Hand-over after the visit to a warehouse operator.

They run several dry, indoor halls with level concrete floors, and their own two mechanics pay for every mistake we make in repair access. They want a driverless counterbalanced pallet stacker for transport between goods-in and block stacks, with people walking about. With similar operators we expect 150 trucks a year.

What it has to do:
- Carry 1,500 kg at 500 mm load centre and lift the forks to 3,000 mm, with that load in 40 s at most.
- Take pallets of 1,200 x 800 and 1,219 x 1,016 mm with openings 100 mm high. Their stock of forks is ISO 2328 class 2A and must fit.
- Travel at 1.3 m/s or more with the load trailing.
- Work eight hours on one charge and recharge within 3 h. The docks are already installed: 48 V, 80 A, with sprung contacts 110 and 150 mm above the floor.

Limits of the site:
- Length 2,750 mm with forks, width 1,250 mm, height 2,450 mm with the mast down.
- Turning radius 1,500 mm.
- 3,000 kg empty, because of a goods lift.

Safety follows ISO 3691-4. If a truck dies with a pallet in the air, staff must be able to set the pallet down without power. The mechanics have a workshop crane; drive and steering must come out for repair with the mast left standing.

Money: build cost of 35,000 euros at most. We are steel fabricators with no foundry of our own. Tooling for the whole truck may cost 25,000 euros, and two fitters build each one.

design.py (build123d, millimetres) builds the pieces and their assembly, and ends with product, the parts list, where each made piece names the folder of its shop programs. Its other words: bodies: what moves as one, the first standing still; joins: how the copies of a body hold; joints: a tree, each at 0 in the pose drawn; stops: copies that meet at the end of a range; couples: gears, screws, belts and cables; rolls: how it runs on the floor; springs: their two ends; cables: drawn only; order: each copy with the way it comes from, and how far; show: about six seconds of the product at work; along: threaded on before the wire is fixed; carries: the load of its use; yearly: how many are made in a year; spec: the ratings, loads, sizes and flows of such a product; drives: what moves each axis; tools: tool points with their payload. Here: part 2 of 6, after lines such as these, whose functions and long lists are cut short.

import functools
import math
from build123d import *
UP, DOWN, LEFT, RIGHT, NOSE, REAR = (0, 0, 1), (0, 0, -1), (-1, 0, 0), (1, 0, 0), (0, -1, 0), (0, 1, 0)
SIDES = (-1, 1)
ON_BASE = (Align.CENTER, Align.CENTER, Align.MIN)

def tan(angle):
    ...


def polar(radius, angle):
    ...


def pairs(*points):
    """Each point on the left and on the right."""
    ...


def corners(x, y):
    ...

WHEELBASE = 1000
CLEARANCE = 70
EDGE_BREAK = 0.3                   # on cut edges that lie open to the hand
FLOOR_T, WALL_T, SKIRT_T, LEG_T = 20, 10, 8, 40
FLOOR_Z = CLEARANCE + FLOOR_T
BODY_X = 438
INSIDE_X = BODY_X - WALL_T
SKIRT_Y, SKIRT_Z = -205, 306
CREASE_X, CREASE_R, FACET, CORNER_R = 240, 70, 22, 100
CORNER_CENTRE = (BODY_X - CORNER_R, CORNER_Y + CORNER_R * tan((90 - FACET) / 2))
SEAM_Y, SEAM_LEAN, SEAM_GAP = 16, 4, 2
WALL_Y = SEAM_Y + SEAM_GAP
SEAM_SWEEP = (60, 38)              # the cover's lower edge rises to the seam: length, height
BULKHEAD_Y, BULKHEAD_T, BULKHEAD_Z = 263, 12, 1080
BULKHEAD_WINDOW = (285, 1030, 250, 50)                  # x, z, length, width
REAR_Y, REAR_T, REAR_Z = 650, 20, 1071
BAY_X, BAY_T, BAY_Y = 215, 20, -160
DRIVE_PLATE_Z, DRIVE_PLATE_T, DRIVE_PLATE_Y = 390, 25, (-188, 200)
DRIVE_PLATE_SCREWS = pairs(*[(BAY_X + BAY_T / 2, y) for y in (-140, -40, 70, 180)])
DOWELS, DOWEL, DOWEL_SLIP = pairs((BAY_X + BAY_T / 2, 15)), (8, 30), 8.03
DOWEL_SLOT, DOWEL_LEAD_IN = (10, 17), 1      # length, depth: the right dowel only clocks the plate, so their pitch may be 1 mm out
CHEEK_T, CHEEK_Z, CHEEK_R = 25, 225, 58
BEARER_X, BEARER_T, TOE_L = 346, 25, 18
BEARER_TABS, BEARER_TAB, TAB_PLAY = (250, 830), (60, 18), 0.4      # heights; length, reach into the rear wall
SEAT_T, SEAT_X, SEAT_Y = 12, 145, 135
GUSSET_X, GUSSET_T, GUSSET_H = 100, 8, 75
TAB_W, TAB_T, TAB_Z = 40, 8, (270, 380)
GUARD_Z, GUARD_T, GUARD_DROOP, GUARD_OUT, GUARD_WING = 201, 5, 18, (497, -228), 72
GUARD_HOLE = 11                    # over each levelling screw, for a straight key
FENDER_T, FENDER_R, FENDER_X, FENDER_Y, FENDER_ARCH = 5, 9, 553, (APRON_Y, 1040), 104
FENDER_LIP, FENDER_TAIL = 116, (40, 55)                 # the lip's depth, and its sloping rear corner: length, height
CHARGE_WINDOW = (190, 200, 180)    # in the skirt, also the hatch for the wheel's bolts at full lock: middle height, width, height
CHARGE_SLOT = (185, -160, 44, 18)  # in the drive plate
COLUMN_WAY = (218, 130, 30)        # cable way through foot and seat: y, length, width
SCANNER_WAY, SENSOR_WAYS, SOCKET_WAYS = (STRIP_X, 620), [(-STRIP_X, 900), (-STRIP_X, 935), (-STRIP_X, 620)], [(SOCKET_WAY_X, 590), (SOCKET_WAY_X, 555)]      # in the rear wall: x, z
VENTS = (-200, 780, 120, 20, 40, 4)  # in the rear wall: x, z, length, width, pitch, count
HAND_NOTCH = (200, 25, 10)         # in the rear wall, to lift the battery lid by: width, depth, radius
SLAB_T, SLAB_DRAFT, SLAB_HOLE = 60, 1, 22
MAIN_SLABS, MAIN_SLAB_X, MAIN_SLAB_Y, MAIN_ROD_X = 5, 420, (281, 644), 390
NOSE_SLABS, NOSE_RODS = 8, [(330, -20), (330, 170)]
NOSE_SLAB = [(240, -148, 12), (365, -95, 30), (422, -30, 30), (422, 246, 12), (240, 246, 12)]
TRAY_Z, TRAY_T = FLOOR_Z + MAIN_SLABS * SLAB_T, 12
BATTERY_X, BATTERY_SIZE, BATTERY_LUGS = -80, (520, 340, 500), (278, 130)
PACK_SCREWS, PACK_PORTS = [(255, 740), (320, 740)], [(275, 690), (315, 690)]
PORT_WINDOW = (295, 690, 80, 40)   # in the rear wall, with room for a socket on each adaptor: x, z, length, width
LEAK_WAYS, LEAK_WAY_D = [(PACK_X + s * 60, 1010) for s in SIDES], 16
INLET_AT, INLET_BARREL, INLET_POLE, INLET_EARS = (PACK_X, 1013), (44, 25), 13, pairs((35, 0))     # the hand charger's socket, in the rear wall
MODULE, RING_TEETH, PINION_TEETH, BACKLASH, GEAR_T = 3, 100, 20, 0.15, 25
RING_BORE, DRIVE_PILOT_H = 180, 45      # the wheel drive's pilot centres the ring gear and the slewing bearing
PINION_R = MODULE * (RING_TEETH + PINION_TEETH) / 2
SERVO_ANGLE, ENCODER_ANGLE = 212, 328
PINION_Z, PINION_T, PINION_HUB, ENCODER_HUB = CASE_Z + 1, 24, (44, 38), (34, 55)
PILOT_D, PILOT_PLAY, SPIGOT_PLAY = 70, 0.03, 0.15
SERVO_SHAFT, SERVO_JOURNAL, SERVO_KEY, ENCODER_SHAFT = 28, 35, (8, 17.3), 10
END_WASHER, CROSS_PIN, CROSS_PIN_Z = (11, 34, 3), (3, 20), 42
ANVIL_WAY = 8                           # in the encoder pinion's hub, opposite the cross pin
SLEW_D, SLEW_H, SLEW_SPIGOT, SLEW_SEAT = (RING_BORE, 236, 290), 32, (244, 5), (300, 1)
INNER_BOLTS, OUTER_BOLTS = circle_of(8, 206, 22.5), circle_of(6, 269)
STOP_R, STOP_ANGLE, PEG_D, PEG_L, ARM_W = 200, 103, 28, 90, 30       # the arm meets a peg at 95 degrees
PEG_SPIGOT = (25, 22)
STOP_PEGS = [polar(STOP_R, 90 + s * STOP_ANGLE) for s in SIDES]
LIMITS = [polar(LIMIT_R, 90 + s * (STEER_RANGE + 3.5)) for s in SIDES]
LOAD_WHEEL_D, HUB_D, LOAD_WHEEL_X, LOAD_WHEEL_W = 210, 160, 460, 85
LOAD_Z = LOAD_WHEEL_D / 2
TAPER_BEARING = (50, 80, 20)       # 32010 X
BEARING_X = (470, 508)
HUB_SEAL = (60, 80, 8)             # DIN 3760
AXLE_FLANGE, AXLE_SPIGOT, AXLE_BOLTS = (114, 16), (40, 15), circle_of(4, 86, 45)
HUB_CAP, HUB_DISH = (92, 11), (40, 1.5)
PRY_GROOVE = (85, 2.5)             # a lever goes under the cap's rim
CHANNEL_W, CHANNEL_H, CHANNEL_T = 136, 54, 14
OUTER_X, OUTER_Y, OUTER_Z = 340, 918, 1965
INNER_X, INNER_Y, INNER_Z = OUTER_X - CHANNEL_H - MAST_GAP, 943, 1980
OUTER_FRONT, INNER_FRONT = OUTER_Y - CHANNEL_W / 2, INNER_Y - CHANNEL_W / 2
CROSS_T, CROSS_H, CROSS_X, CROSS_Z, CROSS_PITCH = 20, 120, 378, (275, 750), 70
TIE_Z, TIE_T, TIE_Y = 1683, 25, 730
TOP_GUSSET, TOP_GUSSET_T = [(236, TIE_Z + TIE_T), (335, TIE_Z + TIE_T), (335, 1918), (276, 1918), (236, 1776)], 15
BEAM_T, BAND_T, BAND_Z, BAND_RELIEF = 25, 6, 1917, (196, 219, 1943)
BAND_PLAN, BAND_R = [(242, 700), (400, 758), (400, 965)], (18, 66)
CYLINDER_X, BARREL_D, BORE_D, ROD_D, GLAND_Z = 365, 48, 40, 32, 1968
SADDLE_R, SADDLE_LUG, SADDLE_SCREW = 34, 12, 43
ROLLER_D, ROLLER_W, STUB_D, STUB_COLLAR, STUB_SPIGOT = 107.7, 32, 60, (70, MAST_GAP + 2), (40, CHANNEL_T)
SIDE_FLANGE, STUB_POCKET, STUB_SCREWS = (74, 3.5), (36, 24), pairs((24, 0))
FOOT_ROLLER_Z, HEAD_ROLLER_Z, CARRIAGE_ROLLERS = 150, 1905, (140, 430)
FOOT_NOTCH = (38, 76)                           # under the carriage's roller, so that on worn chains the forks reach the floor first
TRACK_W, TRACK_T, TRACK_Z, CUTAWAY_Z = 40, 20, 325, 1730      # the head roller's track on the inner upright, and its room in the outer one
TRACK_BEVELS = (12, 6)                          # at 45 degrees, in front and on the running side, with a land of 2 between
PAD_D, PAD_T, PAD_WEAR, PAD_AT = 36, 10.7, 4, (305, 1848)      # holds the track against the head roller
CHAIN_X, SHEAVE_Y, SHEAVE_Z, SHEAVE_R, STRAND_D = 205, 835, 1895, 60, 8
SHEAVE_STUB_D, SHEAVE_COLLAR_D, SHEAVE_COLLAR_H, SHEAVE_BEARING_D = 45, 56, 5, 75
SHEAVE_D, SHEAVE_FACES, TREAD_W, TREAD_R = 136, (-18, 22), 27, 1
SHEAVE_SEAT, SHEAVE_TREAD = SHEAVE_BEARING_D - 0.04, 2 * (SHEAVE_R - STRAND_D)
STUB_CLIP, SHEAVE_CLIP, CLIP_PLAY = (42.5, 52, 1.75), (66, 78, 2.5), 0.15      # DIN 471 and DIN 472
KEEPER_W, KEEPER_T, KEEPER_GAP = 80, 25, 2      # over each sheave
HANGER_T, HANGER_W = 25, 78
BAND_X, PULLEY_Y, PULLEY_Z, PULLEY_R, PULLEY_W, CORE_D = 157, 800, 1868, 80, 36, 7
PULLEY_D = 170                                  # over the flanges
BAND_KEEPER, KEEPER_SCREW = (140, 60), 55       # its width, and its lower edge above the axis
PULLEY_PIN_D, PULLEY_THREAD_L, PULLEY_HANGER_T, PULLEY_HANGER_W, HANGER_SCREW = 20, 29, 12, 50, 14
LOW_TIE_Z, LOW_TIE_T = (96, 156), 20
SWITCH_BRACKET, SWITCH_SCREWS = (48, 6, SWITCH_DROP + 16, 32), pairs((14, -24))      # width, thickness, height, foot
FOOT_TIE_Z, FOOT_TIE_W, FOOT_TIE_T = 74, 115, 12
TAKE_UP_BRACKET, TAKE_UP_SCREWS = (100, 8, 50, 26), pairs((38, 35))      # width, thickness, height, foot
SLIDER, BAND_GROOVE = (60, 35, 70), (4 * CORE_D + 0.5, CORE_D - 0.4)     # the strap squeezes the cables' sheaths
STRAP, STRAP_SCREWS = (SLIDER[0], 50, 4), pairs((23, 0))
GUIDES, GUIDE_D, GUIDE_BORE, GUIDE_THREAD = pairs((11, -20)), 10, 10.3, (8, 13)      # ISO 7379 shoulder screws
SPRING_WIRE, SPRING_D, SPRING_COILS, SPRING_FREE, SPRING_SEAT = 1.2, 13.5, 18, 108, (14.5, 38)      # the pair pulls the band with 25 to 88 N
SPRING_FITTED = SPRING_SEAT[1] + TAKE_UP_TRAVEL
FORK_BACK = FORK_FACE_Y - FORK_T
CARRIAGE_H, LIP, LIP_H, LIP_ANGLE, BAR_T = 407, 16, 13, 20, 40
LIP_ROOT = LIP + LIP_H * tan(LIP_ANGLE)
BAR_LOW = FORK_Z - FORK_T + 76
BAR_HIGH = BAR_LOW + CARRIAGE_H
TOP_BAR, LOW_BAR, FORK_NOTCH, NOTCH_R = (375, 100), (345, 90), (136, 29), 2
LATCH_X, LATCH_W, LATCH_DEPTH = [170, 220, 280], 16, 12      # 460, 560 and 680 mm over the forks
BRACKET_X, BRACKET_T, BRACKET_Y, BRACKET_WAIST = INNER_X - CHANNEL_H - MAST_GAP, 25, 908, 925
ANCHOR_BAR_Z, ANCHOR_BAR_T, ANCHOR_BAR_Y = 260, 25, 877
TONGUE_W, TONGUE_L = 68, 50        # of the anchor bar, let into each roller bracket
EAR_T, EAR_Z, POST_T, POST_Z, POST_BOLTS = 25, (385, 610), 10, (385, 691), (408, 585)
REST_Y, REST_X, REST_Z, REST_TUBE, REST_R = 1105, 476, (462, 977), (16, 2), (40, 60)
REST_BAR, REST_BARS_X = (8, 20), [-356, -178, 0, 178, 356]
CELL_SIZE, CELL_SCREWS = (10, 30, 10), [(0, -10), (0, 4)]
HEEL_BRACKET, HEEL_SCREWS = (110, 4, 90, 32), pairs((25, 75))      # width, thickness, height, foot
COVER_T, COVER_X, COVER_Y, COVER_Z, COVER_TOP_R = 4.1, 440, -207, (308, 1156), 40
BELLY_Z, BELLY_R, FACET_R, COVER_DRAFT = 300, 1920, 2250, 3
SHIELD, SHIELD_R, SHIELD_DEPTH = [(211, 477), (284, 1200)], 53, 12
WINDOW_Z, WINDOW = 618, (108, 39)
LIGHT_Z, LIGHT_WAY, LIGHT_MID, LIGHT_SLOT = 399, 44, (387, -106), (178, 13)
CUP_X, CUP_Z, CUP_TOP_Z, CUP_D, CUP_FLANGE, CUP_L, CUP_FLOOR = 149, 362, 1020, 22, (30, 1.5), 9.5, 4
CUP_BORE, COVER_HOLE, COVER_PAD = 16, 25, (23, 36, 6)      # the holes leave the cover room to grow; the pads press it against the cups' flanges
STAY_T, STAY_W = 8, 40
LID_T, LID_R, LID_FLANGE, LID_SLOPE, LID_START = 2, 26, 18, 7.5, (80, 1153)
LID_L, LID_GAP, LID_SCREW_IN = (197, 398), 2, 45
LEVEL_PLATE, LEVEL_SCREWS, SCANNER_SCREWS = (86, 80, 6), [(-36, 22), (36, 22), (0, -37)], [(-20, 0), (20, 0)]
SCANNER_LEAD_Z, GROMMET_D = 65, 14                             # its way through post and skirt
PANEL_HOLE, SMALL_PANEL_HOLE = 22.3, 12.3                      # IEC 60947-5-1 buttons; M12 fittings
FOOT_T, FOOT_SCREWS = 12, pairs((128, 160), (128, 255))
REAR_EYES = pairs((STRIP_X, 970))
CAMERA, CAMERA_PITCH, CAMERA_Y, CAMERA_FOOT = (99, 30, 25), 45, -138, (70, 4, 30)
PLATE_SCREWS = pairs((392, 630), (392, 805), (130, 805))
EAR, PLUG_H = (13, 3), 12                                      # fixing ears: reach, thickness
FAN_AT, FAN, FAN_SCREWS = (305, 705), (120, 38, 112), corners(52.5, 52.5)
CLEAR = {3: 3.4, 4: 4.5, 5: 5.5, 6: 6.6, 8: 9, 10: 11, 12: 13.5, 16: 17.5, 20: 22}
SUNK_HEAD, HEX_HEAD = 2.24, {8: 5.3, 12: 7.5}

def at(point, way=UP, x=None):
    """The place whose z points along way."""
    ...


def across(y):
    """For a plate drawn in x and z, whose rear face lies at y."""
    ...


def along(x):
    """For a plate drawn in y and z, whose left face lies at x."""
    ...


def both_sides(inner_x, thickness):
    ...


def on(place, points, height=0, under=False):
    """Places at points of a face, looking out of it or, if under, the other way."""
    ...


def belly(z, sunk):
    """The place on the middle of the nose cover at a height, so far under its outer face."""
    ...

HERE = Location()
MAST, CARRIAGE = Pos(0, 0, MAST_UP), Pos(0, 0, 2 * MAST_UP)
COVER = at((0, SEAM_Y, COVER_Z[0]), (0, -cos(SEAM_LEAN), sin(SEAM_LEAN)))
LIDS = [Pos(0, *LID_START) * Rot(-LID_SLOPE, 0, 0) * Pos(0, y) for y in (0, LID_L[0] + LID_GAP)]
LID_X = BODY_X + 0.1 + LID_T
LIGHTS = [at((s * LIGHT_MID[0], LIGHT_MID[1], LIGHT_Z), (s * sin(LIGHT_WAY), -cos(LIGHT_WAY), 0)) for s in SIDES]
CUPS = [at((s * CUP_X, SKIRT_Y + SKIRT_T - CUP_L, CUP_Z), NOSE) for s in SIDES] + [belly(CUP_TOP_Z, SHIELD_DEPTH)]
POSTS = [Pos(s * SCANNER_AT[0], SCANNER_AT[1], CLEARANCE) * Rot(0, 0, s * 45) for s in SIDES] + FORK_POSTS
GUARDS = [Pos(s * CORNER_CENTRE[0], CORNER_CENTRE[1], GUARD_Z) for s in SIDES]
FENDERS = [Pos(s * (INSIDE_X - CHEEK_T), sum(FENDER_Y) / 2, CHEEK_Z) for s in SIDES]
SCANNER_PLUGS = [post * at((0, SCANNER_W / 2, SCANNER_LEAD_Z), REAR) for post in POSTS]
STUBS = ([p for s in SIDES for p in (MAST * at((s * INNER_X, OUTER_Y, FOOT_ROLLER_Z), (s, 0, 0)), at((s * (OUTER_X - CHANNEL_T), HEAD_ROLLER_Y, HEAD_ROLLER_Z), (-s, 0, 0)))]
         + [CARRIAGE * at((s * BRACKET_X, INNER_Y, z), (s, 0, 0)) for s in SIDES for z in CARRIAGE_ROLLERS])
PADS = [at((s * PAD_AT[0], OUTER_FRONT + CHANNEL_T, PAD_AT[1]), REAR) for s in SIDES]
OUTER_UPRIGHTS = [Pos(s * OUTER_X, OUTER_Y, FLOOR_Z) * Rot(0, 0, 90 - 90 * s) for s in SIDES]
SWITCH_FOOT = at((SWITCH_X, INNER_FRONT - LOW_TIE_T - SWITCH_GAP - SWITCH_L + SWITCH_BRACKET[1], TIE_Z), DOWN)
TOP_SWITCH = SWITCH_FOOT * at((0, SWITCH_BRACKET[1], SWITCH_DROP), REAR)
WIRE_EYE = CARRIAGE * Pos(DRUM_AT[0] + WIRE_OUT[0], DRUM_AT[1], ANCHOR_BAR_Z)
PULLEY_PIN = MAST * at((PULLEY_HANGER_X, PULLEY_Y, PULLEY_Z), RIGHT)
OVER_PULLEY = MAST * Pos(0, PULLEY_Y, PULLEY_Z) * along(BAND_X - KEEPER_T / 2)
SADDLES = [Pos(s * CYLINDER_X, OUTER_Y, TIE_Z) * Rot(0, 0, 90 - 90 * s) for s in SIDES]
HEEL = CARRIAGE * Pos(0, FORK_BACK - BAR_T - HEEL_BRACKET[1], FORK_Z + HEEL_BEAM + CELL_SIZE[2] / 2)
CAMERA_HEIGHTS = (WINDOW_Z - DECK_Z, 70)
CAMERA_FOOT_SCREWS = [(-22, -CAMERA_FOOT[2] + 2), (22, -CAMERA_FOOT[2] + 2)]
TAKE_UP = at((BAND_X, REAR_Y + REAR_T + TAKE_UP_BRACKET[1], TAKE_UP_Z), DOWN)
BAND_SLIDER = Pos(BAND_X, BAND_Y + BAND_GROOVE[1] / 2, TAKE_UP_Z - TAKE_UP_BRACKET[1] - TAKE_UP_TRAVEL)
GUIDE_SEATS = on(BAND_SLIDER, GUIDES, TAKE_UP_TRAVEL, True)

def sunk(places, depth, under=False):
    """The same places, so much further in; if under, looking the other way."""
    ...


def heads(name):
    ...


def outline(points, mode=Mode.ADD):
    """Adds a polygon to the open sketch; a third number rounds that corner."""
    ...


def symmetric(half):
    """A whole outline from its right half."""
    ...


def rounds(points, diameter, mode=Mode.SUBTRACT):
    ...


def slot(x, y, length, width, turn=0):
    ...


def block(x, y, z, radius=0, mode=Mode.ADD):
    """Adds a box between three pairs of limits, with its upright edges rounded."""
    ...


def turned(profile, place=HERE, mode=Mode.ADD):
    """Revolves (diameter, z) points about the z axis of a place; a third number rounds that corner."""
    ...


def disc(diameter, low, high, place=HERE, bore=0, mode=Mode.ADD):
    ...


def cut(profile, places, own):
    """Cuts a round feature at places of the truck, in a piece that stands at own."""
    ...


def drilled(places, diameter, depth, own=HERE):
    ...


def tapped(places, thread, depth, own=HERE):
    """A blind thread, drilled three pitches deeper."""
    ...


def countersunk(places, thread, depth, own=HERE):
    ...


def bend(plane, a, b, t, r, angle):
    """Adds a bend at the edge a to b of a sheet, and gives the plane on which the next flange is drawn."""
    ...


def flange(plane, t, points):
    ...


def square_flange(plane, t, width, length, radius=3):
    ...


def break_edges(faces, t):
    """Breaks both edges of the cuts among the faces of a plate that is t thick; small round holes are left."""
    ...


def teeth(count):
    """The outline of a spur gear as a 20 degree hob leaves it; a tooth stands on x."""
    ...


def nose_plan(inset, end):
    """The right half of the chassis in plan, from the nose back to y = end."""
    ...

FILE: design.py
def make_skirt(deburred=True):
    with BuildPart() as skirt:
        with BuildSketch(Plane.XY.offset(FLOOR_Z)):
            outline(symmetric(nose_plan(0, WALL_Y)))
            outline(symmetric(nose_plan(SKIRT_T, WALL_Y + 1)), Mode.SUBTRACT)
        extrude(amount=SKIRT_Z - FLOOR_Z)
        for side in both_sides(BODY_X - SKIRT_T, SKIRT_T):
            with BuildSketch(Plane(side)):
                with BuildLine():
                    sweep_up = ThreePointArc(*seam_sweep(SEAM_GAP))
                    Polyline(sweep_up @ 1, (WALL_Y, SKIRT_Z), sweep_up @ 0)
                make_face()
            extrude(amount=SKIRT_T, dir=RIGHT)
        with BuildSketch(Plane(across(SKIRT_Y + SKIRT_T))):
            with Locations((0, CHARGE_WINDOW[0])):
                RectangleRounded(*CHARGE_WINDOW[1:], 15)
        extrude(amount=SKIRT_T, mode=Mode.SUBTRACT)
        if deburred:
            break_edges(skirt.faces(), SKIRT_T)
        drilled(heads("Housing screw"), 8, 15)
        drilled([p * Pos(0, 0, 40) for p in SCANNER_PLUGS[:2]], GROMMET_D, 25)
    return skirt.part


def seam_sweep(lower):
    """Three points, in y and z, of the curve along which the cover's lower edge rises to the seam."""
    (length, height), z = SEAM_SWEEP, COVER_Z[0] - lower
    return [(WALL_Y - length, z), (WALL_Y - 0.4 * length, z + 0.35 * height), (WALL_Y, z + height)]


def make_bulkhead():
    with BuildPart() as bulkhead:
        with BuildSketch():
            outline(symmetric([(INSIDE_X, FLOOR_Z), (INSIDE_X, BULKHEAD_Z)]))
            for s in SIDES:
                slot(s * BULKHEAD_WINDOW[0], *BULKHEAD_WINDOW[1:])
            rounds([FAN_AT], FAN[2])
            rounds(PLATE_SCREWS, 6)
        extrude(amount=BULKHEAD_T)
    return bulkhead.part


def make_rear_wall(deburred=True):
    with BuildPart() as wall:
        with BuildSketch():
            grip, depth, radius = HAND_NOTCH
            outline(symmetric([(INSIDE_X, FLOOR_Z), (INSIDE_X, REAR_Z, LID_R), (grip / 2, REAR_Z, radius), (grip / 2, REAR_Z - depth, radius)]))
            with Locations(*pairs(*[(BEARER_X + BEARER_T / 2, z) for z in BEARER_TABS])):
                Rectangle(BEARER_T + TAB_PLAY, BEARER_TAB[0] + TAB_PLAY, mode=Mode.SUBTRACT)
            rounds([SCANNER_WAY, *SENSOR_WAYS, *SOCKET_WAYS], GROMMET_D)
            rounds(LEAK_WAYS, LEAK_WAY_D)
            slot(*PORT_WINDOW)
            rounds(PACK_SCREWS, CLEAR[10])
            rounds([INLET_AT], INLET_BARREL[0] + 1)
            rounds(REAR_EYES, SMALL_PANEL_HOLE)
            x, z, length, width, pitch, count = VENTS
            for k in range(count):
                slot(x, z - k * pitch, length, width)
        extrude(amount=REAR_T)
        if deburred:
            break_edges(wall.faces(), REAR_T)
        drilled(heads("Wall screw"), 5, 25, across(REAR_Y + REAR_T))
        drilled(heads("Take-up screw"), 6, 30, across(REAR_Y + REAR_T))
    return wall.part


def make_bay_wall():
    with BuildPart() as wall:
        with BuildSketch():
            outline([(BAY_Y, FLOOR_Z), (BULKHEAD_Y, FLOOR_Z), (BULKHEAD_Y, DRIVE_PLATE_Z), (BAY_Y, DRIVE_PLATE_Z)])
        extrude(amount=BAY_T)
        tapped(sunk(heads("Drive plate screw")[4:], DRIVE_PLATE_T), 10, 23, along(BAY_X))
        d, depth = DOWEL[0], DOWEL[1] / 2 + 3
        cut([(0, 0), (d, 0), (d, -depth), (0, -depth - d / 2 / tan(59))], on(HERE, DOWELS[1:], DRIVE_PLATE_Z), along(BAY_X))
    return wall.part


def make_drive_plate():
    """Carries the whole drive and steering unit, and lifts out with it."""
    own = Pos(0, 0, DRIVE_PLATE_Z)
    with BuildPart() as plate:
        with BuildSketch():
            outline(symmetric([(BAY_X + BAY_T, y, 12) for y in DRIVE_PLATE_Y]))
            Circle(SLEW_SPIGOT[0] / 2, mode=Mode.SUBTRACT)
            rounds([polar(PINION_R, a) for a in (SERVO_ANGLE, ENCODER_ANGLE)], PILOT_D)
            rounds(OUTER_BOLTS, CLEAR[12])
            rounds(DRIVE_PLATE_SCREWS, CLEAR[10])
            rounds(DOWELS[:1], DOWEL_SLIP)
            rounds(STOP_PEGS, PEG_SPIGOT[0])
            rounds(LIMITS, 12)
            slot(*CHARGE_SLOT)
        extrude(amount=DRIVE_PLATE_T)
        disc(SLEW_SEAT[0], 0, SLEW_SEAT[1], mode=Mode.SUBTRACT)
        with BuildSketch():
            with Locations(DOWELS[1]):
                SlotOverall(DOWEL_SLOT[0], DOWEL_SLIP)
        extrude(amount=DOWEL_SLOT[1], mode=Mode.SUBTRACT)
        chamfer([e for e in plate.edges().group_by(Axis.Z)[0] if any((e.center() - p).length < DOWEL[0] for p in DOWELS)], DOWEL_LEAD_IN)
        drilled(heads("Servo screw"), 8, 40, own)
        drilled(heads("Encoder screw"), 5, 40, own)
        drilled(heads("Bracket screw")[:2], 6, 40, own)
    return plate.part


def make_stop_peg():
    spigot, length = PEG_SPIGOT[0] + 0.05, PEG_SPIGOT[1]      # pressed into the drive plate
    with BuildPart() as peg:
        turned([(0, -PEG_L), (PEG_D, -PEG_L), (PEG_D, 0), (spigot, 0), (spigot, length - 1), (spigot - 2, length), (0, length)])
    return peg.part


def make_axle_cheek(deburred=True):
    with BuildPart() as cheek:
        with BuildSketch():
            outline([(REAR_Y + REAR_T, CLEARANCE), (WHEELBASE - 110, CLEARANCE), (WHEELBASE - CHEEK_R, LOAD_Z - CHEEK_R), (WHEELBASE + CHEEK_R, LOAD_Z - CHEEK_R, 30),
                     (WHEELBASE + CHEEK_R, CHEEK_Z), (REAR_Y + REAR_T, CHEEK_Z)])
            rounds([(WHEELBASE, LOAD_Z)], AXLE_SPIGOT[0])
            rounds([(WHEELBASE + y, LOAD_Z + z) for y, z in AXLE_BOLTS], 12)
        extrude(amount=CHEEK_T)
        if deburred:
            break_edges(cheek.faces(), CHEEK_T)
        tapped(sunk(heads("Fender screw")[3:], FENDER_T), 10, 17, along(INSIDE_X - CHEEK_T))
    return cheek.part


def make_mast_bearer(deburred=True):
    """Two tabs locate it in the rear wall. Two pads take the mast's cross plates and the toe carries its weight; these are milled after welding."""
    root, pad, (tab, reach) = REAR_Y + REAR_T, OUTER_FRONT - CROSS_T, BEARER_TAB
    low, high = ((z - CROSS_H / 2, z + CROSS_H / 2) for z in CROSS_Z)
    with BuildPart() as bearer:
        with BuildSketch():
            outline([(root, low[0] - 50), (pad + TOE_L, low[0] - 35), (pad + TOE_L, low[0]), (pad, low[0]), (pad, low[1]), (root + 80, low[1] + 80, 40),
                     (root + 80, high[0] - 80, 40), (pad, high[0]), (pad, high[1]), (root, high[1] + 90)])
            with Locations(*[(root, z) for z in BEARER_TABS]):
                Rectangle(2 * reach, tab)
        extrude(amount=BEARER_T)
        if deburred:
            break_edges(bearer.faces(), BEARER_T)
        tapped(sunk(heads("Mast screw")[4:], CROSS_T), 12, 28, along(BEARER_X))
    return bearer.part


def make_column_seat():
    with BuildPart() as seat:
        with BuildSketch():
            outline(symmetric([(SEAT_X, SEAT_Y, 10), (SEAT_X, BULKHEAD_Y + BULKHEAD_T)]))
            slot(0, *COLUMN_WAY)
            rounds(FOOT_SCREWS, 10)
        extrude(amount=SEAT_T)
    return seat.part


def make_seat_gusset():
    with BuildPart() as gusset:
        with BuildSketch():
            outline([(BULKHEAD_Y, BULKHEAD_Z), (SEAT_Y + 10, BULKHEAD_Z), (SEAT_Y + 10, BULKHEAD_Z - 12), (BULKHEAD_Y - 12, BULKHEAD_Z - GUSSET_H), (BULKHEAD_Y, BULKHEAD_Z - GUSSET_H)])
        extrude(amount=GUSSET_T)
    return gusset.part


def make_cover_tab():
    with BuildPart() as tab:
        with BuildSketch():
            outline(symmetric([(TAB_W / 2, TAB_Z[0] + 18), (TAB_W / 2, TAB_Z[1], 8)]))
            rounds([(0, CUP_Z)], 8)
        extrude(amount=TAB_T)
    return tab.part


def make_cover_stay():
    """Welded under the column's seat; its leg lies square to the cover's top screw. Drawn in the truck's place."""
    seat = Plane(sunk(CUPS[2:], CUP_L)[0])
    angle = math.degrees(math.acos(seat.z_dir.Z))
    corner = seat.origin.Y + (BULKHEAD_Z - seat.origin.Z) / tan(angle)
    start, radius = corner + 3 * STAY_T * tan(angle / 2), 2 * STAY_T
    with BuildPart() as stay:
        top = Plane.XY.offset(BULKHEAD_Z - STAY_T)
        flange(top, STAY_T, symmetric([(STAY_W / 2, start), (STAY_W / 2, SEAT_Y + 50)]))
        square_flange(bend(top, (STAY_W / 2, start), (-STAY_W / 2, start), STAY_T, radius, -angle), STAY_T, STAY_W, 68, 8)
        drilled(CUPS[2:], 8, 20)
    return stay.part


def make_guard_right(holes=True):
    """Roof over a corner scanner, with two drooping wings; drawn about the centre of the skirt's corner."""
    out_x, out_y = GUARD_OUT[0] - CORNER_CENTRE[0], GUARD_OUT[1] - CORNER_CENTRE[1]
    front, front_out = polar(CORNER_R, FACET - 90), (-out_y * tan(FACET), out_y)
    with BuildPart() as guard:
        with BuildSketch():
            outline([(0, 0), front_out, (out_x, out_y, 60), (out_x, 0)])
            Circle(CORNER_R, mode=Mode.SUBTRACT)
        extrude(amount=GUARD_T)
        wide = math.dist(front, front_out)
        flange(bend(Plane.XY, front_out, front, GUARD_T, 8, -GUARD_DROOP), GUARD_T, [(0, 0), (wide, 0), (wide, GUARD_WING), (wide - 24, GUARD_WING)])
        wide = out_x - CORNER_R
        flange(bend(Plane.XY, (CORNER_R, 0), (out_x, 0), GUARD_T, 8, -GUARD_DROOP), GUARD_T, [(0, 0), (wide, 0), (24, GUARD_WING), (0, GUARD_WING)])
        if holes:
            drilled(on(POSTS[1], LEVEL_SCREWS, GUARD_Z + GUARD_T - CLEARANCE), GUARD_HOLE, 2 * GUARD_T, GUARDS[1])
    return guard.part


def make_guard_left(holes=True):
    with BuildPart() as guard:
        mirror(make_guard_right(holes), Plane.YZ)
    return guard.part


def make_fender_right():
    """Its lip covers the upper half of the load wheel, and arches over the hub cap."""
    width, length, (tail, drop) = FENDER_X - FENDER_T - FENDER_R - INSIDE_X + CHEEK_T, FENDER_Y[1] - FENDER_Y[0], FENDER_TAIL
    with BuildPart() as fender:
        flange(Plane.XY, FENDER_T, [(0, -length / 2, 8), (width, -length / 2), (width, length / 2), (0, length / 2, 8)])
        lip = bend(Plane.XY, (width, length / 2), (width, -length / 2), FENDER_T, FENDER_R, -90)
        flange(lip, FENDER_T, [(0, 0), (length, 0), (length, FENDER_LIP, 8), (-tail, FENDER_LIP, 12), (-tail, drop, 30)])
        drilled([at((FENDER_X, WHEELBASE, LOAD_Z), RIGHT)], FENDER_ARCH, FENDER_T, FENDERS[1])
        drilled(heads("Fender screw")[3:], CLEAR[10], FENDER_T, FENDERS[1])
        drilled(heads("Apron screw")[2:], CLEAR[6], FENDER_T, FENDERS[1])
    return fender.part


def make_fender_left():
    with BuildPart() as fender:
        mirror(make_fender_right(), Plane.YZ)
    return fender.part


# ================================================================ counterweight
def slab(points, rods):
    """A cast slab, parted in the middle of its height."""
    with BuildPart() as weight:
        with BuildSketch():
            outline(points)
        extrude(amount=SLAB_T / 2, both=True, taper=SLAB_DRAFT)
        chamfer([e for k in (0, -1) for e in weight.faces().sort_by(Axis.Z)[k].edges()], 4)
        if rods:
            with Locations(*rods):
                Hole(SLAB_HOLE / 2)
    return weight.part


def make_main_weight(holes=True):
    depth = (MAIN_SLAB_Y[1] - MAIN_SLAB_Y[0]) / 2
    return slab(symmetric([(MAIN_SLAB_X, -depth, 15), (MAIN_SLAB_X, depth, 15)]), pairs((MAIN_ROD_X, 0)) * holes)


def make_nose_weight(holes=True):
    return slab(NOSE_SLAB, NOSE_RODS * holes)


def make_battery_tray():
    with BuildPart() as tray:
        with BuildSketch():
            RectangleRounded(2 * MAIN_SLAB_X, MAIN_SLAB_Y[1] - MAIN_SLAB_Y[0], 15)
            rounds(pairs((MAIN_ROD_X, 0)), CLEAR[20])
            rounds([(BATTERY_X + x, y) for x, y in corners(*BATTERY_LUGS)], 10)
        extrude(amount=TRAY_T)
    return tray.part

# ================================================================ steering and load wheels
def make_ring_gear():
    with BuildPart() as gear:
        with BuildSketch():
            add(teeth(RING_TEETH))
            Circle(RING_BORE / 2, mode=Mode.SUBTRACT)
            rounds(INNER_BOLTS, CLEAR[10])
        extrude(amount=GEAR_T, dir=UP)
    return gear.part


def pinion_blank(bore, hub, length):
    tips = MODULE * (PINION_TEETH + 2)
    with BuildPart() as blank:
        turned([(bore, 0), (tips, 0), (tips, PINION_T), (hub, PINION_T), (hub, length - 1), (hub - 2, length), (bore + 1.6, length), (bore, length - 0.8)])
    return blank.part


def pinion(bore, hub, length):
    with BuildPart() as gear:
        add(pinion_blank(bore, hub, length))
        with BuildSketch():
            Circle(MODULE * PINION_TEETH)
            add(teeth(PINION_TEETH), mode=Mode.SUBTRACT)
        extrude(amount=PINION_T, dir=UP, mode=Mode.SUBTRACT)
    return gear.part


def make_steering_pinion():
    """Runs in open-gear grease; an end screw draws it against the shaft's shoulder."""
    with BuildPart() as gear:
        add(pinion(SERVO_SHAFT, *PINION_HUB))
        block((0, SERVO_KEY[1]), (-SERVO_KEY[0] / 2, SERVO_KEY[0] / 2), (0, PINION_HUB[1]), mode=Mode.SUBTRACT)      # DIN 6885
    return gear.part


def make_encoder_pinion():
    """An anvil reaches through the hub and backs the shaft while the cross pin is pressed in, so that the encoder's bearings take none of the force."""
    radius = ENCODER_HUB[0] / 2
    with BuildPart() as gear:
        add(pinion(ENCODER_SHAFT, *ENCODER_HUB))
        drilled([at((-radius, 0, CROSS_PIN_Z), LEFT)], CROSS_PIN[0], radius)
        drilled([at((radius, 0, CROSS_PIN_Z), RIGHT)], ANVIL_WAY, radius)
    return gear.part


def make_stub_axle():
    seat, end, collar = TAPER_BEARING[0], BEARING_X[1] + TAPER_BEARING[2] - INSIDE_X, BEARING_X[0] - INSIDE_X
    spigot, length = AXLE_SPIGOT[0] - 0.05, AXLE_SPIGOT[1]
    with BuildPart() as axle:
        turned([(0, -length), (spigot - 2, -length), (spigot, 1 - length), (spigot, 0), (AXLE_FLANGE[0], 0), (AXLE_FLANGE[0], AXLE_FLANGE[1] - 1), (AXLE_FLANGE[0] - 2, AXLE_FLANGE[1]),
                (HUB_SEAL[0], AXLE_FLANGE[1]), (HUB_SEAL[0], collar - 1), (HUB_SEAL[0] - 1, collar), (seat, collar), (seat, end - 1.5), (seat - 1, end - 1), (seat - 7.5, end - 1), (seat - 7.5, end + 2), (seat - 5, end + 2), (seat - 5, end + 12.5), (seat - 8, end + 14), (0, end + 14)])
        drilled(on(HERE, AXLE_BOLTS, AXLE_FLANGE[1]), CLEAR[12], AXLE_FLANGE[1])
    return axle.part


def make_wheel_hub():
    seat, rim, width = TAPER_BEARING[1] - 0.06, HUB_D - 0.05, TAPER_BEARING[2]      # the cups are pressed
    first, second = BEARING_X[0] + width - LOAD_WHEEL_X, BEARING_X[1] - LOAD_WHEEL_X
    with BuildPart() as hub:
        turned([(seat + 2, 0), (rim - 3, 0), (rim, 1.5), (rim, LOAD_WHEEL_W - 1.5), (rim - 3, LOAD_WHEEL_W), (seat + 2, LOAD_WHEEL_W), (seat, LOAD_WHEEL_W - 1),
                (seat, second), (seat - 8, second), (seat - 8, first), (seat, first), (seat, 1)])
    return hub.part


def make_hub_cap():
    spigot, (diameter, height), (neck, gap), (dish, deep) = TAPER_BEARING[1] + 0.03, HUB_CAP, PRY_GROOVE, HUB_DISH
    with BuildPart() as cap:
        turned([(spigot - 8, -8), (spigot - 1.6, -8), (spigot, -7.2), (spigot, 0), (neck, 0), (neck, gap), (diameter, gap), (diameter, height - 6), (diameter - 12, height),
                (dish, height), (dish, height - deep), (0, height - deep), (0, height - 6), (spigot - 8, height - 6)])
    return cap.part


# ================================================================ mast
def channel(length):
    """A length of mast channel; its back lies on x = 0, its flanges point to -x."""
    with BuildSketch(mode=Mode.PRIVATE) as section:
        Rectangle(CHANNEL_H, CHANNEL_W, align=(Align.MAX, Align.CENTER))
        with Locations((-CHANNEL_T, 0)):
            Rectangle(CHANNEL_H, CHANNEL_W - 2 * CHANNEL_T, align=(Align.MAX, Align.CENTER), mode=Mode.SUBTRACT)
    extrude(section.sketch, length)


def outer_upright(s):
    """At its head the rear flange is cut away: the head roller stands there, and the inner mast's foot roller comes in under it."""
    right, length, rear = s > 0, OUTER_Z - FLOOR_Z, sorted((s * (CHANNEL_W / 2 - CHANNEL_T), s * CHANNEL_W / 2))
    own = OUTER_UPRIGHTS[right]
    with BuildPart() as upright:
        channel(length)
        block((-CHANNEL_H, -CHANNEL_T), rear, (CUTAWAY_Z - FLOOR_Z, length), mode=Mode.SUBTRACT)
        drilled(heads("Saddle screw")[2 * right:][:2], 8, SADDLE_LUG + CHANNEL_T, own)
        drilled([STUBS[1 + 2 * right]], STUB_SPIGOT[0], CHANNEL_T, own)
        drilled([PADS[right]], 8, CHANNEL_T, own)
    return upright.part


def make_outer_upright_left():
    return outer_upright(-1)


def make_outer_upright_right():
    return outer_upright(1)


def inner_upright(s):
    with BuildPart() as upright:
        channel(INNER_Z - FLOOR_Z)
        drilled([at((0, s * (OUTER_Y - INNER_Y), FOOT_ROLLER_Z - FLOOR_Z), RIGHT)], STUB_SPIGOT[0], CHANNEL_T)
    return upright.part


def make_inner_upright_left():
    return inner_upright(-1)


def make_inner_upright_right():
    return inner_upright(1)


def make_roller_track():
    front, rear = TRACK_BEVELS
    with BuildPart() as track:
        with BuildSketch():
            outline([(front, 0), (TRACK_W, 0), (TRACK_W, TRACK_T), (rear, TRACK_T), (0, TRACK_T - rear), (0, front)])
        extrude(amount=(INNER_Z - TRACK_Z) / 2, both=True)
    return track.part


def make_foot_tie(deburred=True):
    with BuildPart() as tie:
        with BuildSketch():
            outline(symmetric([(INNER_X - CHANNEL_H, OUTER_FRONT), (INNER_X - CHANNEL_H, OUTER_FRONT + FOOT_TIE_W)]))
        extrude(amount=FOOT_TIE_T)
        if deburred:
            break_edges(tie.faces(), FOOT_TIE_T)
        drilled(heads("Drum screw"), 5, EAR[1] + FOOT_TIE_T, Pos(0, 0, FOOT_TIE_Z))
    return tie.part


def make_mast_foot():
    with BuildPart() as foot:
        with BuildSketch():
            front, rear, outside = OUTER_FRONT, INNER_Y + CHANNEL_W / 2, CYLINDER_X + SADDLE_R - 3
            outline([(INNER_X - CHANNEL_H, front), (outside, front, 20), (outside, rear, 20), (INNER_X - CHANNEL_H, rear)])
            with Locations((INNER_X - CHANNEL_H, INNER_Y)):
                RectangleRounded(2 * FOOT_NOTCH[0], FOOT_NOTCH[1], 5, mode=Mode.SUBTRACT)
            rounds([(CYLINDER_X, OUTER_Y)], CLEAR[10])
        extrude(amount=FLOOR_T)
    return foot.part


def make_cross_plate(deburred=True):
    with BuildPart() as plate:
        with BuildSketch():
            RectangleRounded(2 * CROSS_X, CROSS_H, 4)
            rounds(corners(BEARER_X + BEARER_T / 2, CROSS_PITCH / 2), CLEAR[12])
        extrude(amount=CROSS_T)
        if deburred:
            break_edges(plate.faces(), CROSS_T)
    return plate.part


def make_cross_tie(deburred=True):
    with BuildPart() as tie:
        with BuildSketch():
            outline(symmetric([(BAND_PLAN[0][0], TIE_Y, 20), (OUTER_X, TIE_Y + 70, 20), (OUTER_X, OUTER_FRONT)]))
            rounds(pairs((CHAIN_X, SHEAVE_Y - SHEAVE_R)), CLEAR[16])
        extrude(amount=TIE_T)
        if deburred:
            break_edges(tie.faces(), TIE_T)
        drilled(heads("Switch screw"), 6, 40, Pos(0, 0, TIE_Z))
    return tie.part


def angle_bracket(width, t, height, foot):
    """Its upright stands behind y = 0, its foot points to -y."""
    upright = Plane(across(t))
    flange(upright, t, symmetric([(width / 2, 2 * t + 1), (width / 2, height, 6)]))
    square_flange(bend(upright, (width / 2, 2 * t + 1), (-width / 2, 2 * t + 1), t, t + 1, 90), t, width, foot, 6)


def make_switch_bracket():
    """Hangs under the cross tie; its switch looks at the low tie from the side."""
    t = SWITCH_BRACKET[1]
    with BuildPart() as bracket:
        angle_bracket(*SWITCH_BRACKET)
        drilled([TOP_SWITCH], 12, t, SWITCH_FOOT)
        drilled(heads("Switch screw"), CLEAR[6], t, SWITCH_FOOT)
    return bracket.part


def make_top_gusset():
    with BuildPart() as gusset:
        with BuildSketch():
            outline(TOP_GUSSET)
        extrude(amount=TOP_GUSSET_T)
    return gusset.part


def make_cylinder_saddle():
    web, inner = OUTER_X - CYLINDER_X, BARREL_D / 2 + 0.25
    with BuildPart() as saddle:
        with BuildSketch():
            Circle(SADDLE_R)
            lug = SADDLE_SCREW + 11
            outline([(web, -lug), (web + SADDLE_LUG, -lug), (web + SADDLE_LUG, -SADDLE_R), (0, -SADDLE_R), (0, SADDLE_R), (web + SADDLE_LUG, SADDLE_R), (web + SADDLE_LUG, lug), (web, lug)])
            Circle(inner, mode=Mode.SUBTRACT)
            Rectangle(2 * SADDLE_R, 2 * inner, align=(Align.MAX, Align.CENTER), mode=Mode.SUBTRACT)
        extrude(amount=TIE_T)
        drilled(heads("Saddle screw")[2:], CLEAR[8], SADDLE_LUG, SADDLES[1])
    return saddle.part


def beam_plan(inset, end):
    (x0, y0), (x1, y1), _ = BAND_PLAN
    facet = math.degrees(math.atan2(y1 - y0, x1 - x0))
    return [(x0 - inset * tan(facet / 2), y0 + inset, BAND_R[0] - inset), (x1 - inset, y1 + inset * tan((90 - facet) / 2), BAND_R[1] - inset), (x1 - inset, end)]


def make_top_beam(deburred=True):
    rear = INNER_Y + CHANNEL_W / 2 + 6
    with BuildPart() as beam:
        with BuildSketch():
            outline(symmetric([*beam_plan(BAND_T, BAND_PLAN[2][1]), (INNER_X + 15, rear, 15)]))
        extrude(amount=BEAM_T)
        if deburred:
            break_edges(beam.faces(), BEAM_T)
        countersunk(heads("Rod screw"), 12, BEAM_T, MAST * Pos(0, 0, INNER_Z))
        countersunk(heads("Hanger screw") + heads("Keeper screw"), 6, BEAM_T, MAST * Pos(0, 0, INNER_Z))
    return beam.part


def make_beam_band(deburred=True):
    top_x, low_x, relief = BAND_RELIEF
    with BuildPart() as band:
        with BuildSketch(Plane.XY.offset(BAND_Z)):
            outline(symmetric(beam_plan(0, BAND_PLAN[2][1])))
            outline(symmetric(beam_plan(BAND_T, BAND_PLAN[2][1] + 1)), Mode.SUBTRACT)
        extrude(amount=INNER_Z + BEAM_T - BAND_Z)
        with BuildSketch(Plane(across(BAND_PLAN[0][1] + BAND_T))):
            outline(symmetric([(low_x, BAND_Z), (top_x, relief)]))
        extrude(amount=BAND_T, dir=NOSE, mode=Mode.SUBTRACT)
        if deburred:
            break_edges(band.faces(), BAND_T)
    return band.part


def make_low_tie(deburred=True):
    with BuildPart() as tie:
        with BuildSketch():
            outline(symmetric([(INNER_X - 8, LOW_TIE_Z[0]), (INNER_X - 8, LOW_TIE_Z[1])]))
        extrude(amount=LOW_TIE_T)
        if deburred:
            break_edges(tie.faces(), LOW_TIE_T)
    return tie.part


def hanger(width, centre_z, hole, thickness):
    with BuildPart() as plate:
        with BuildSketch():
            Circle(width / 2)
            Rectangle(width, INNER_Z - centre_z, align=(Align.CENTER, Align.MIN))
            Circle(hole / 2, mode=Mode.SUBTRACT)
        extrude(amount=thickness)
    return plate.part


def make_sheave_hanger():
    return hanger(HANGER_W, SHEAVE_Z, STUB_SPIGOT[0], HANGER_T)


def keeper(width, low, centre_z, rim):
    """Keeps what runs over a wheel between its flanges when it goes slack; drawn about the wheel's axis."""
    with BuildPart() as plate:
        with BuildSketch():
            outline(symmetric([(width / 2, low), (width / 2, INNER_Z - centre_z)]))
            Circle(rim / 2 + KEEPER_GAP, mode=Mode.SUBTRACT)
        extrude(amount=KEEPER_T)
    return plate.part


def make_chain_keeper():
    return keeper(KEEPER_W, SHEAVE_TREAD / 2, SHEAVE_Z, SHEAVE_D)


def make_band_keeper():
    """Screwed on like the pulley's hanger, as the sheave beside it slides off this way."""
    with BuildPart() as plate:
        add(keeper(*BAND_KEEPER, PULLEY_Z, PULLEY_D))
        tapped(sunk(heads("Keeper screw"), BEAM_T), 6, 17, OVER_PULLEY)
    return plate.part


def make_pulley_hanger():
    with BuildPart() as plate:
        add(hanger(PULLEY_HANGER_W, PULLEY_Z, 12.5, PULLEY_HANGER_T))
        tapped(sunk(heads("Hanger screw"), BEAM_T), 6, 17, sunk([PULLEY_PIN], PULLEY_HANGER_T)[0])
    return plate.part


def weld_spigot():
    """The profile of a stub's spigot: welded in from behind, and ground flush where it ends in a channel's web."""
    spigot, length = STUB_SPIGOT[0] - 0.3, STUB_SPIGOT[1]
    return [(0, -length), (spigot - 10, -length), (spigot, 5 - length), (spigot, 0)]


def make_roller_stub():
    """The side roller's holder sits in its end, and clamps the main roller's inner ring and the shim against the collar."""
    (collar, high), (pocket, depth) = STUB_COLLAR, STUB_POCKET
    end = high + ROLLER_W
    with BuildPart() as stub:
        turned([*weld_spigot(), (collar, 0), (collar, high), (STUB_D, high), (STUB_D, end - 1), (STUB_D - 2, end), (pocket + 1, end), (pocket, end - 0.5), (pocket, end - depth), (0, end - depth)])
        tapped(on(HERE, STUB_SCREWS, end), 5, 14)
    return stub.part


def make_sheave_stub():
    seat, groove = SHEAVE_STUB_D, (SHEAVE_COLLAR_H + ROLLER_W, SHEAVE_COLLAR_H + ROLLER_W + STUB_CLIP[2] + CLIP_PLAY)
    end = groove[0] + 6
    with BuildPart() as stub:
        turned([*weld_spigot(), (SHEAVE_COLLAR_D, 0), (SHEAVE_COLLAR_D, SHEAVE_COLLAR_H), (seat, SHEAVE_COLLAR_H), (seat, groove[0]), (STUB_CLIP[0], groove[0]), (STUB_CLIP[0], groove[1]),
                (seat, groove[1]), (seat, end - 1), (seat - 2, end), (0, end)])
    return stub.part


def make_thrust_pad():
    """Touches only when the empty mast rocks toward the nose; its screw lies under the depth that may wear."""
    head, hole, seat = SUNK_HEAD * 8, CLEAR[8], PAD_T - PAD_WEAR
    with BuildPart() as pad:
        turned([(hole, 0), (PAD_D, 0), (PAD_D, PAD_T - 2), (PAD_D - 4, PAD_T), (head, PAD_T), (head, seat), (hole, seat - (head - hole) / 2)])
    return pad.part


def flanged_wheel(bore_points, tread, rim, faces, between, *radius):
    turned([*bore_points, (rim, faces[1]), (rim, between / 2), (tread, between / 2, *radius), (tread, -between / 2, *radius), (rim, -between / 2), (rim, faces[0])])


def make_chain_sheave(seat_radius=(0.5,)):
    """Its bearing lies between a shoulder on the hanger's side and a circlip."""
    seat, (back, front), half = SHEAVE_SEAT, SHEAVE_FACES, (ROLLER_W - 1) / 2
    groove, land = SHEAVE_CLIP[1], half + SHEAVE_CLIP[2] + CLIP_PLAY
    with BuildPart() as sheave:
        flanged_wheel([(seat - 7, back), (seat - 7, -half), (seat, -half, *seat_radius), (seat, half), (groove, half), (groove, land), (seat, land), (seat, front - 1), (seat + 2, front)],
                      SHEAVE_TREAD, SHEAVE_D, SHEAVE_FACES, TREAD_W, TREAD_R)
    return sheave.part


def make_cable_pulley():
    half = PULLEY_W / 2
    with BuildPart() as pulley:
        flanged_wheel([(PULLEY_PIN_D + 2, -half), (PULLEY_PIN_D, 1 - half), (PULLEY_PIN_D, half)], 2 * PULLEY_R - CORE_D - 1, PULLEY_D, (-half, half), PULLEY_W - 6)
    return pulley.part


def make_pulley_pin():
    """A lock nut draws its shoulder against the hanger; the pulley is kept on by the head."""
    journal, head = PULLEY_PIN_D - 0.1, PULLEY_W + 4.5
    with BuildPart() as pin:
        turned([(0, -PULLEY_THREAD_L), (9.6, -PULLEY_THREAD_L), (12, 1.2 - PULLEY_THREAD_L), (12, -3), (9.4, -3), (9.4, 0), (journal, 0), (journal, head), (34, head), (34, head + 4), (32, head + 5), (0, head + 5)])
        drilled(on(HERE, pairs((13, 0)), head + 5), 3.2, 5)      # for a pin spanner
    return pin.part


def make_take_up_bracket():
    """Its foot is uppermost; the slider's guides hang from it, and the springs push against it."""
    t = TAKE_UP_BRACKET[1]
    with BuildPart() as bracket:
        angle_bracket(*TAKE_UP_BRACKET)
        drilled(heads("Take-up screw"), CLEAR[6], t, TAKE_UP)
        drilled(GUIDE_SEATS, GUIDE_THREAD[0], t, TAKE_UP)
    return bracket.part


def make_band_slider(seats=True):
    """Grips the cable band in its groove, and draws it down; drawn about the middle of its upper edge on that side."""
    (width, depth, height), (groove, deep) = SLIDER, BAND_GROOVE
    with BuildPart() as slider:
        block((-width / 2, width / 2), (-depth, 0), (-height, 0))
        block((-groove / 2, groove / 2), (-deep, 0), (-height, 0), mode=Mode.SUBTRACT)
        drilled(on(HERE, GUIDES), GUIDE_BORE, height)
        if seats:
            drilled(on(HERE, GUIDES), *SPRING_SEAT)
        tapped(sunk(heads("Strap screw"), STRAP[2]), 5, 19, BAND_SLIDER)
    return slider.part


def make_band_strap():
    with BuildPart() as strap:
        with BuildSketch():
            RectangleRounded(*STRAP[:2], 5)
            rounds(STRAP_SCREWS, CLEAR[5])
        extrude(amount=STRAP[2])
    return strap.part


def make_take_up_spring():
    return make_ring(SPRING_D - 2 * SPRING_WIRE, SPRING_D, SPRING_FITTED)


# ================================================================ carriage and forks
def rebate(half, way):
    """Leaves the ISO 2328 lip on the edge y = 0 of a bar that lies toward way; the lips are greased, so that a hand can shift the forks."""
    with BuildSketch(Plane.YZ, mode=Mode.PRIVATE) as section:
        outline([(0, LIP), (way * LIP_H, LIP_ROOT), (way * LIP_H, BAR_T), (0, BAR_T)])
    extrude(section.sketch, half, both=True, mode=Mode.SUBTRACT)


def make_top_bar():
    """Drawn in x and z with its back face up; the lip takes the forks' hooks, the notches their latches. A screw in the middle keeps the forks from the low bar's notch."""
    half, height = TOP_BAR
    with BuildPart() as bar:
        block((-half, half), (-height, 0), (0, BAR_T))
        rebate(half, -1)
        with BuildSketch():
            with Locations(*pairs(*[(x, 0) for x in LATCH_X])):
                Rectangle(LATCH_W, 2 * LATCH_DEPTH)
        extrude(amount=LIP_ROOT, mode=Mode.SUBTRACT)
        tapped(heads("Fork stop screw"), 8, 14, CARRIAGE * Pos(0, 0, BAR_HIGH) * across(FORK_BACK))
    return bar.part


def make_low_bar():
    """The notch in the middle lets a fork's lower hook on and off."""
    half, height = LOW_BAR
    own = CARRIAGE * Pos(0, 0, BAR_LOW) * across(FORK_BACK)
    with BuildPart() as bar:
        block((-half, half), (0, height), (0, BAR_T))
        rebate(half, 1)
        block((-FORK_NOTCH[0] / 2, FORK_NOTCH[0] / 2), (-FORK_NOTCH[1], FORK_NOTCH[1]), (0, BAR_T), NOTCH_R, Mode.SUBTRACT)
        ends = [e for k in (0, -1) for e in bar.edges().group_by(Axis.X)[k]]
        notch = [e for k in (0, -1) for e in bar.edges().group_by(Axis.Z)[k] if abs(e.center().X) < FORK_NOTCH[0] and e.center().Y < height / 2]
        chamfer([*ends, *notch], EDGE_BREAK)
        tapped(sunk(heads("Heel screw"), HEEL_BRACKET[1]), 6, 14, own)
        tapped(sunk(heads("Bracket screw")[2:], CAMERA_FOOT[1]), 6, 14, own)
    return bar.part


def make_roller_bracket(deburred=True):
    low, high, back = BAR_LOW + LIP_H + 4, BAR_HIGH - LIP_H - 2, FORK_BACK - BAR_T
    first, second = CARRIAGE_ROLLERS
    with BuildPart() as bracket:
        with BuildSketch():
            outline([(BRACKET_Y, low, 25), (back, low), (back, high), (BRACKET_Y, high, 25), (BRACKET_Y, second - 35), (BRACKET_WAIST, second - 55), (BRACKET_WAIST, first + 55), (BRACKET_Y, first + 35)])
            rounds([(INNER_Y, z) for z in CARRIAGE_ROLLERS], STUB_SPIGOT[0])
            with Locations((BRACKET_WAIST, ANCHOR_BAR_Z + ANCHOR_BAR_T)):
                Rectangle(TONGUE_L, ANCHOR_BAR_T + TAB_PLAY, align=(Align.MIN, Align.MAX), mode=Mode.SUBTRACT)
        extrude(amount=BRACKET_T)
        if deburred:
            break_edges(bracket.faces(), BRACKET_T)
    return bracket.part


def make_anchor_bar(deburred=True):
    """Its tongues bear in the roller brackets' slots, so the load doesn't hang on the welds."""
    tip, inside = BRACKET_WAIST + TONGUE_L, BRACKET_X - TONGUE_W
    with BuildPart() as bar:
        with BuildSketch():
            outline(symmetric([(BRACKET_X, ANCHOR_BAR_Y, 8), (BRACKET_X, tip), (inside, tip, 8), (inside, BRACKET_WAIST, 20)]))
            rounds(pairs((CHAIN_X, SHEAVE_Y + SHEAVE_R)), CLEAR[16])
        extrude(amount=ANCHOR_BAR_T)
        if deburred:
            break_edges(bar.faces(), ANCHOR_BAR_T)
        drilled(heads("Junction screw"), 5, 30, CARRIAGE * Pos(0, 0, ANCHOR_BAR_Z))
        drilled(sunk([WIRE_EYE], -ANCHOR_BAR_T), 6, ANCHOR_BAR_T, CARRIAGE * Pos(0, 0, ANCHOR_BAR_Z))
    return bar.part


def make_carriage_ear():
    with BuildPart() as ear:
        with BuildSketch():
            outline([(FORK_BACK - BAR_T, EAR_Z[0]), (FORK_BACK, EAR_Z[0]), (FORK_BACK, EAR_Z[1], 8), (FORK_BACK - BAR_T, EAR_Z[1], 8)])
            rounds([(FORK_BACK - BAR_T / 2, z) for z in POST_BOLTS], 12)
        extrude(amount=EAR_T)
    return ear.part


def make_heel_bracket():
    """Hangs from the low bar, clear of the forks' lower hooks;"""
    t = HEEL_BRACKET[1]
    with BuildPart() as bracket:
        angle_bracket(*HEEL_BRACKET)
        drilled(heads("Heel screw"), CLEAR[6], t, HEEL)
        drilled(heads("Photocell screw")[4:], 3, CELL_SIZE[2] + t, HEEL)
    return bracket.part


def make_backrest_post(deburred=True):
    with BuildPart() as post:
        with BuildSketch():
            front, rear = FORK_BACK - BAR_T, REST_Y + REST_BAR[1] / 2 + 4
            outline([(front, POST_Z[0], 8), (rear, POST_Z[0], 8), (rear, POST_Z[1]), (FORK_BACK - 5, POST_Z[1]), (front, EAR_Z[1])])
            rounds([(FORK_BACK - BAR_T / 2, z) for z in POST_BOLTS], CLEAR[12])
        extrude(amount=POST_T)
        if deburred:
            break_edges(post.faces(), POST_T)
    return post.part


def hoop_line():
    half = [(TOP_BAR[0] + EAR_T + POST_T, REST_Z[0]), (REST_X, REST_Z[0]), (REST_X, REST_Z[1])]
    return symmetric(half), [REST_R[0], REST_R[1], REST_R[1], REST_R[0]]


def make_backrest_hoop():
    points, radii = hoop_line()
    with BuildPart() as hoop:
        with BuildLine() as path:
            FilletPolyline(*points, radius=radii)
        with BuildSketch(Plane(points[0], z_dir=RIGHT)):
            Circle(REST_TUBE[0] / 2)
            Circle(REST_TUBE[0] / 2 - REST_TUBE[1], mode=Mode.SUBTRACT)
        sweep(path=path.line)
    return hoop.part


def flat_bar(length):
    with BuildPart() as bar:
        Box(*REST_BAR, length, align=ON_BASE)
    return bar.part


def make_backrest_rail():
    return flat_bar(2 * REST_X - REST_TUBE[0])


def make_backrest_bar():
    return flat_bar(REST_Z[1] - REST_TUBE[0] / 2 - POST_Z[1] - REST_BAR[0])


def camera_bracket(height):
    width, t, foot = CAMERA_FOOT
    with BuildPart() as bracket:
        angle_bracket(width, t, height + CAMERA[1] / 2, foot + 2)
        drilled(on(at((0, 0, height), NOSE), pairs((CAMERA_PITCH / 2, 0))), CLEAR[4], t)
        drilled(on(HERE, CAMERA_FOOT_SCREWS, t), CLEAR[6], t)
    return bracket.part


def make_nose_camera_bracket():
    return camera_bracket(CAMERA_HEIGHTS[0])


def make_fork_camera_bracket():
    return camera_bracket(CAMERA_HEIGHTS[1])


# ================================================================ covers
def bow(inset, radius):
    """The cover's side view: an arc that leans back from the belly, cut off level at the top."""
    with BuildSketch(Plane.YZ, mode=Mode.PRIVATE) as view:
        with Locations((radius, BELLY_Z)):
            Circle(radius - inset)
        outline([(-10, 200), (700, 200), (700, COVER_Z[1] - inset), (-10, COVER_Z[1] - inset)], Mode.INTERSECT)
    return view.sketch


@functools.cache
def nose_body(inset, shield=True):
    """The nose as one solid, so far under its outer face. It runs on past the seam and the lower edge."""
    seam, rear = Plane(COVER), 220
    with BuildPart(mode=Mode.PRIVATE) as body:
        extrude(Pos(0, COVER_Y) * bow(inset, BELLY_R), 600, both=True)
        for s in SIDES:
            extrude(Pos(s * CREASE_X, COVER_Y) * Rot(0, 0, s * FACET) * bow(inset, FACET_R), 1000, both=True, mode=Mode.INTERSECT)
            split(bisect_by=Plane(seam.from_local_coords((s * (COVER_X - inset), 0, 0)), z_dir=seam.x_dir * s + seam.z_dir * tan(COVER_DRAFT)), keep=Keep.BOTTOM)
        split(bisect_by=Plane.XZ.offset(-rear))
        uprights = lambda: [e for e in body.edges() if e.bounding_box().size.Z > 800 and e.center().Y < rear - 50]
        fillet([e for e in uprights() if abs(e.center().X) > COVER_X - 40], CORNER_R - inset)
        fillet([e for e in uprights() if abs(e.center().X) < CREASE_X + 60], CREASE_R - inset)
        fillet([e for e in body.faces().sort_by(Axis.Z)[-1].edges() if e.center().Y < rear - 1], COVER_TOP_R - inset)
        if shield:
            with BuildPart(mode=Mode.PRIVATE) as recess:
                with BuildSketch(Plane.XZ.offset(20 - COVER_Y)):
                    (low_x, low_z), (top_x, top_z) = SHIELD
                    outline(symmetric([(low_x + inset, low_z - inset, SHIELD_R + inset), (top_x + inset, top_z)]))
                extrude(amount=450, dir=REAR, taper=COVER_DRAFT)
                with BuildPart(mode=Mode.SUBTRACT) as panel:
                    extrude(Pos(0, COVER_Y) * bow(inset + SHIELD_DEPTH, BELLY_R), 400, both=True)
                    fillet(panel.edges().filter_by(Axis.X).group_by(Axis.Z)[-1].sort_by(Axis.Y)[0], COVER_TOP_R - SHIELD_DEPTH - inset)
                chamfer([e for e in recess.edges(Select.NEW) if e.center().Y < rear + 10], SHIELD_DEPTH + 8 + (2 - math.sqrt(2)) * inset)
                fillet([e for e in recess.edges(Select.LAST) if e.center().Y < rear + 10 and panel.part.distance_to(e @ 0.5) < 0.1], 8 + inset)
            add(recess.part, mode=Mode.SUBTRACT)
            fillet([e for e in body.edges(Select.NEW) if e.center().Y < rear - 1], 12 - inset)
    return body.part


def window_place():
    """The middle of the camera's window, in the cover's own coordinates."""
    return (COVER.inverse() * belly(WINDOW_Z, SHIELD_DEPTH)).position


def corner_sweep(s):
    """The rise of the cover's lower edge, as seen square to the light slot on that side."""
    points = [Pos(s * (COVER_X - COVER_T - (SEAM_Y - y) * tan(COVER_DRAFT)), y, z) for y, z in seam_sweep(0)]
    return [tuple((LIGHTS[s > 0].inverse() * p).position)[:2] for p in points]


def make_nose_cover():
    """Vacuum-formed over a raised tool; the seam lies on z = 0."""
    own = COVER.inverse()
    with BuildPart() as cover:
        add(own * nose_body(0))
        split(bisect_by=Plane.XY)
        split(bisect_by=Plane(own * Pos(0, 0, COVER_Z[0])))
        for s, light in zip(SIDES, LIGHTS):
            with BuildSketch(Plane(own * light)):
                with BuildLine():
                    sweep_up = ThreePointArc(*corner_sweep(s))
                    Polyline(sweep_up @ 1, sweep_up @ 1 + (s * 10, 20), sweep_up @ 1 + (s * 30, -50), sweep_up @ 0 - (0, 10), sweep_up @ 0)
                make_face()
            extrude(amount=100, both=True, mode=Mode.SUBTRACT)
        add(own * nose_body(COVER_T), mode=Mode.SUBTRACT)
        with BuildSketch(Plane.XY.offset(window_place().Z)):
            with Locations((0, window_place().Y)):
                SlotOverall(*WINDOW)
        extrude(amount=20, both=True, mode=Mode.SUBTRACT)
        with BuildSketch(*[Plane(own * p) for p in LIGHTS]):
            SlotOverall(*LIGHT_SLOT)
        extrude(amount=60, both=True, mode=Mode.SUBTRACT)
        drilled(CUPS, COVER_HOLE, 10, COVER)
    return cover.part


def make_screw_cup():
    """Its flange holds the cover, its floor sits on the chassis, so that the screw can't crush the plastic."""
    (flange_d, flange_t), body = CUP_FLANGE, CUP_D
    with BuildPart() as cup:
        turned([(CLEAR[8], -CUP_L), (body - 1, -CUP_L), (body, 0.5 - CUP_L), (body, 0), (flange_d, 0), (flange_d, flange_t - 0.8), (flange_d - 1.6, flange_t), (CUP_BORE, flange_t),
                (CUP_BORE, CUP_FLOOR - CUP_L), (CLEAR[8], CUP_FLOOR - CUP_L)])
    return cup.part

def lid(k, notch, deburred):
    half, length = LID_X - LID_T - LID_R, LID_L[k]
    with BuildPart() as sheet:
        top = Plane.XY.offset(-LID_T)
        flange(top, LID_T, symmetric([(half, 0), (half, length), *notch]))
        for a, b in (((half, length), (half, 0)), ((-half, 0), (-half, length))):
            square_flange(bend(top, a, b, LID_T, LID_R, -90), LID_T, length, LID_FLANGE, 4)
        if deburred:
            break_edges(sheet.faces(), LID_T)
        drilled(heads("Lid screw"), CLEAR[5], 4, LIDS[k])
    return sheet.part
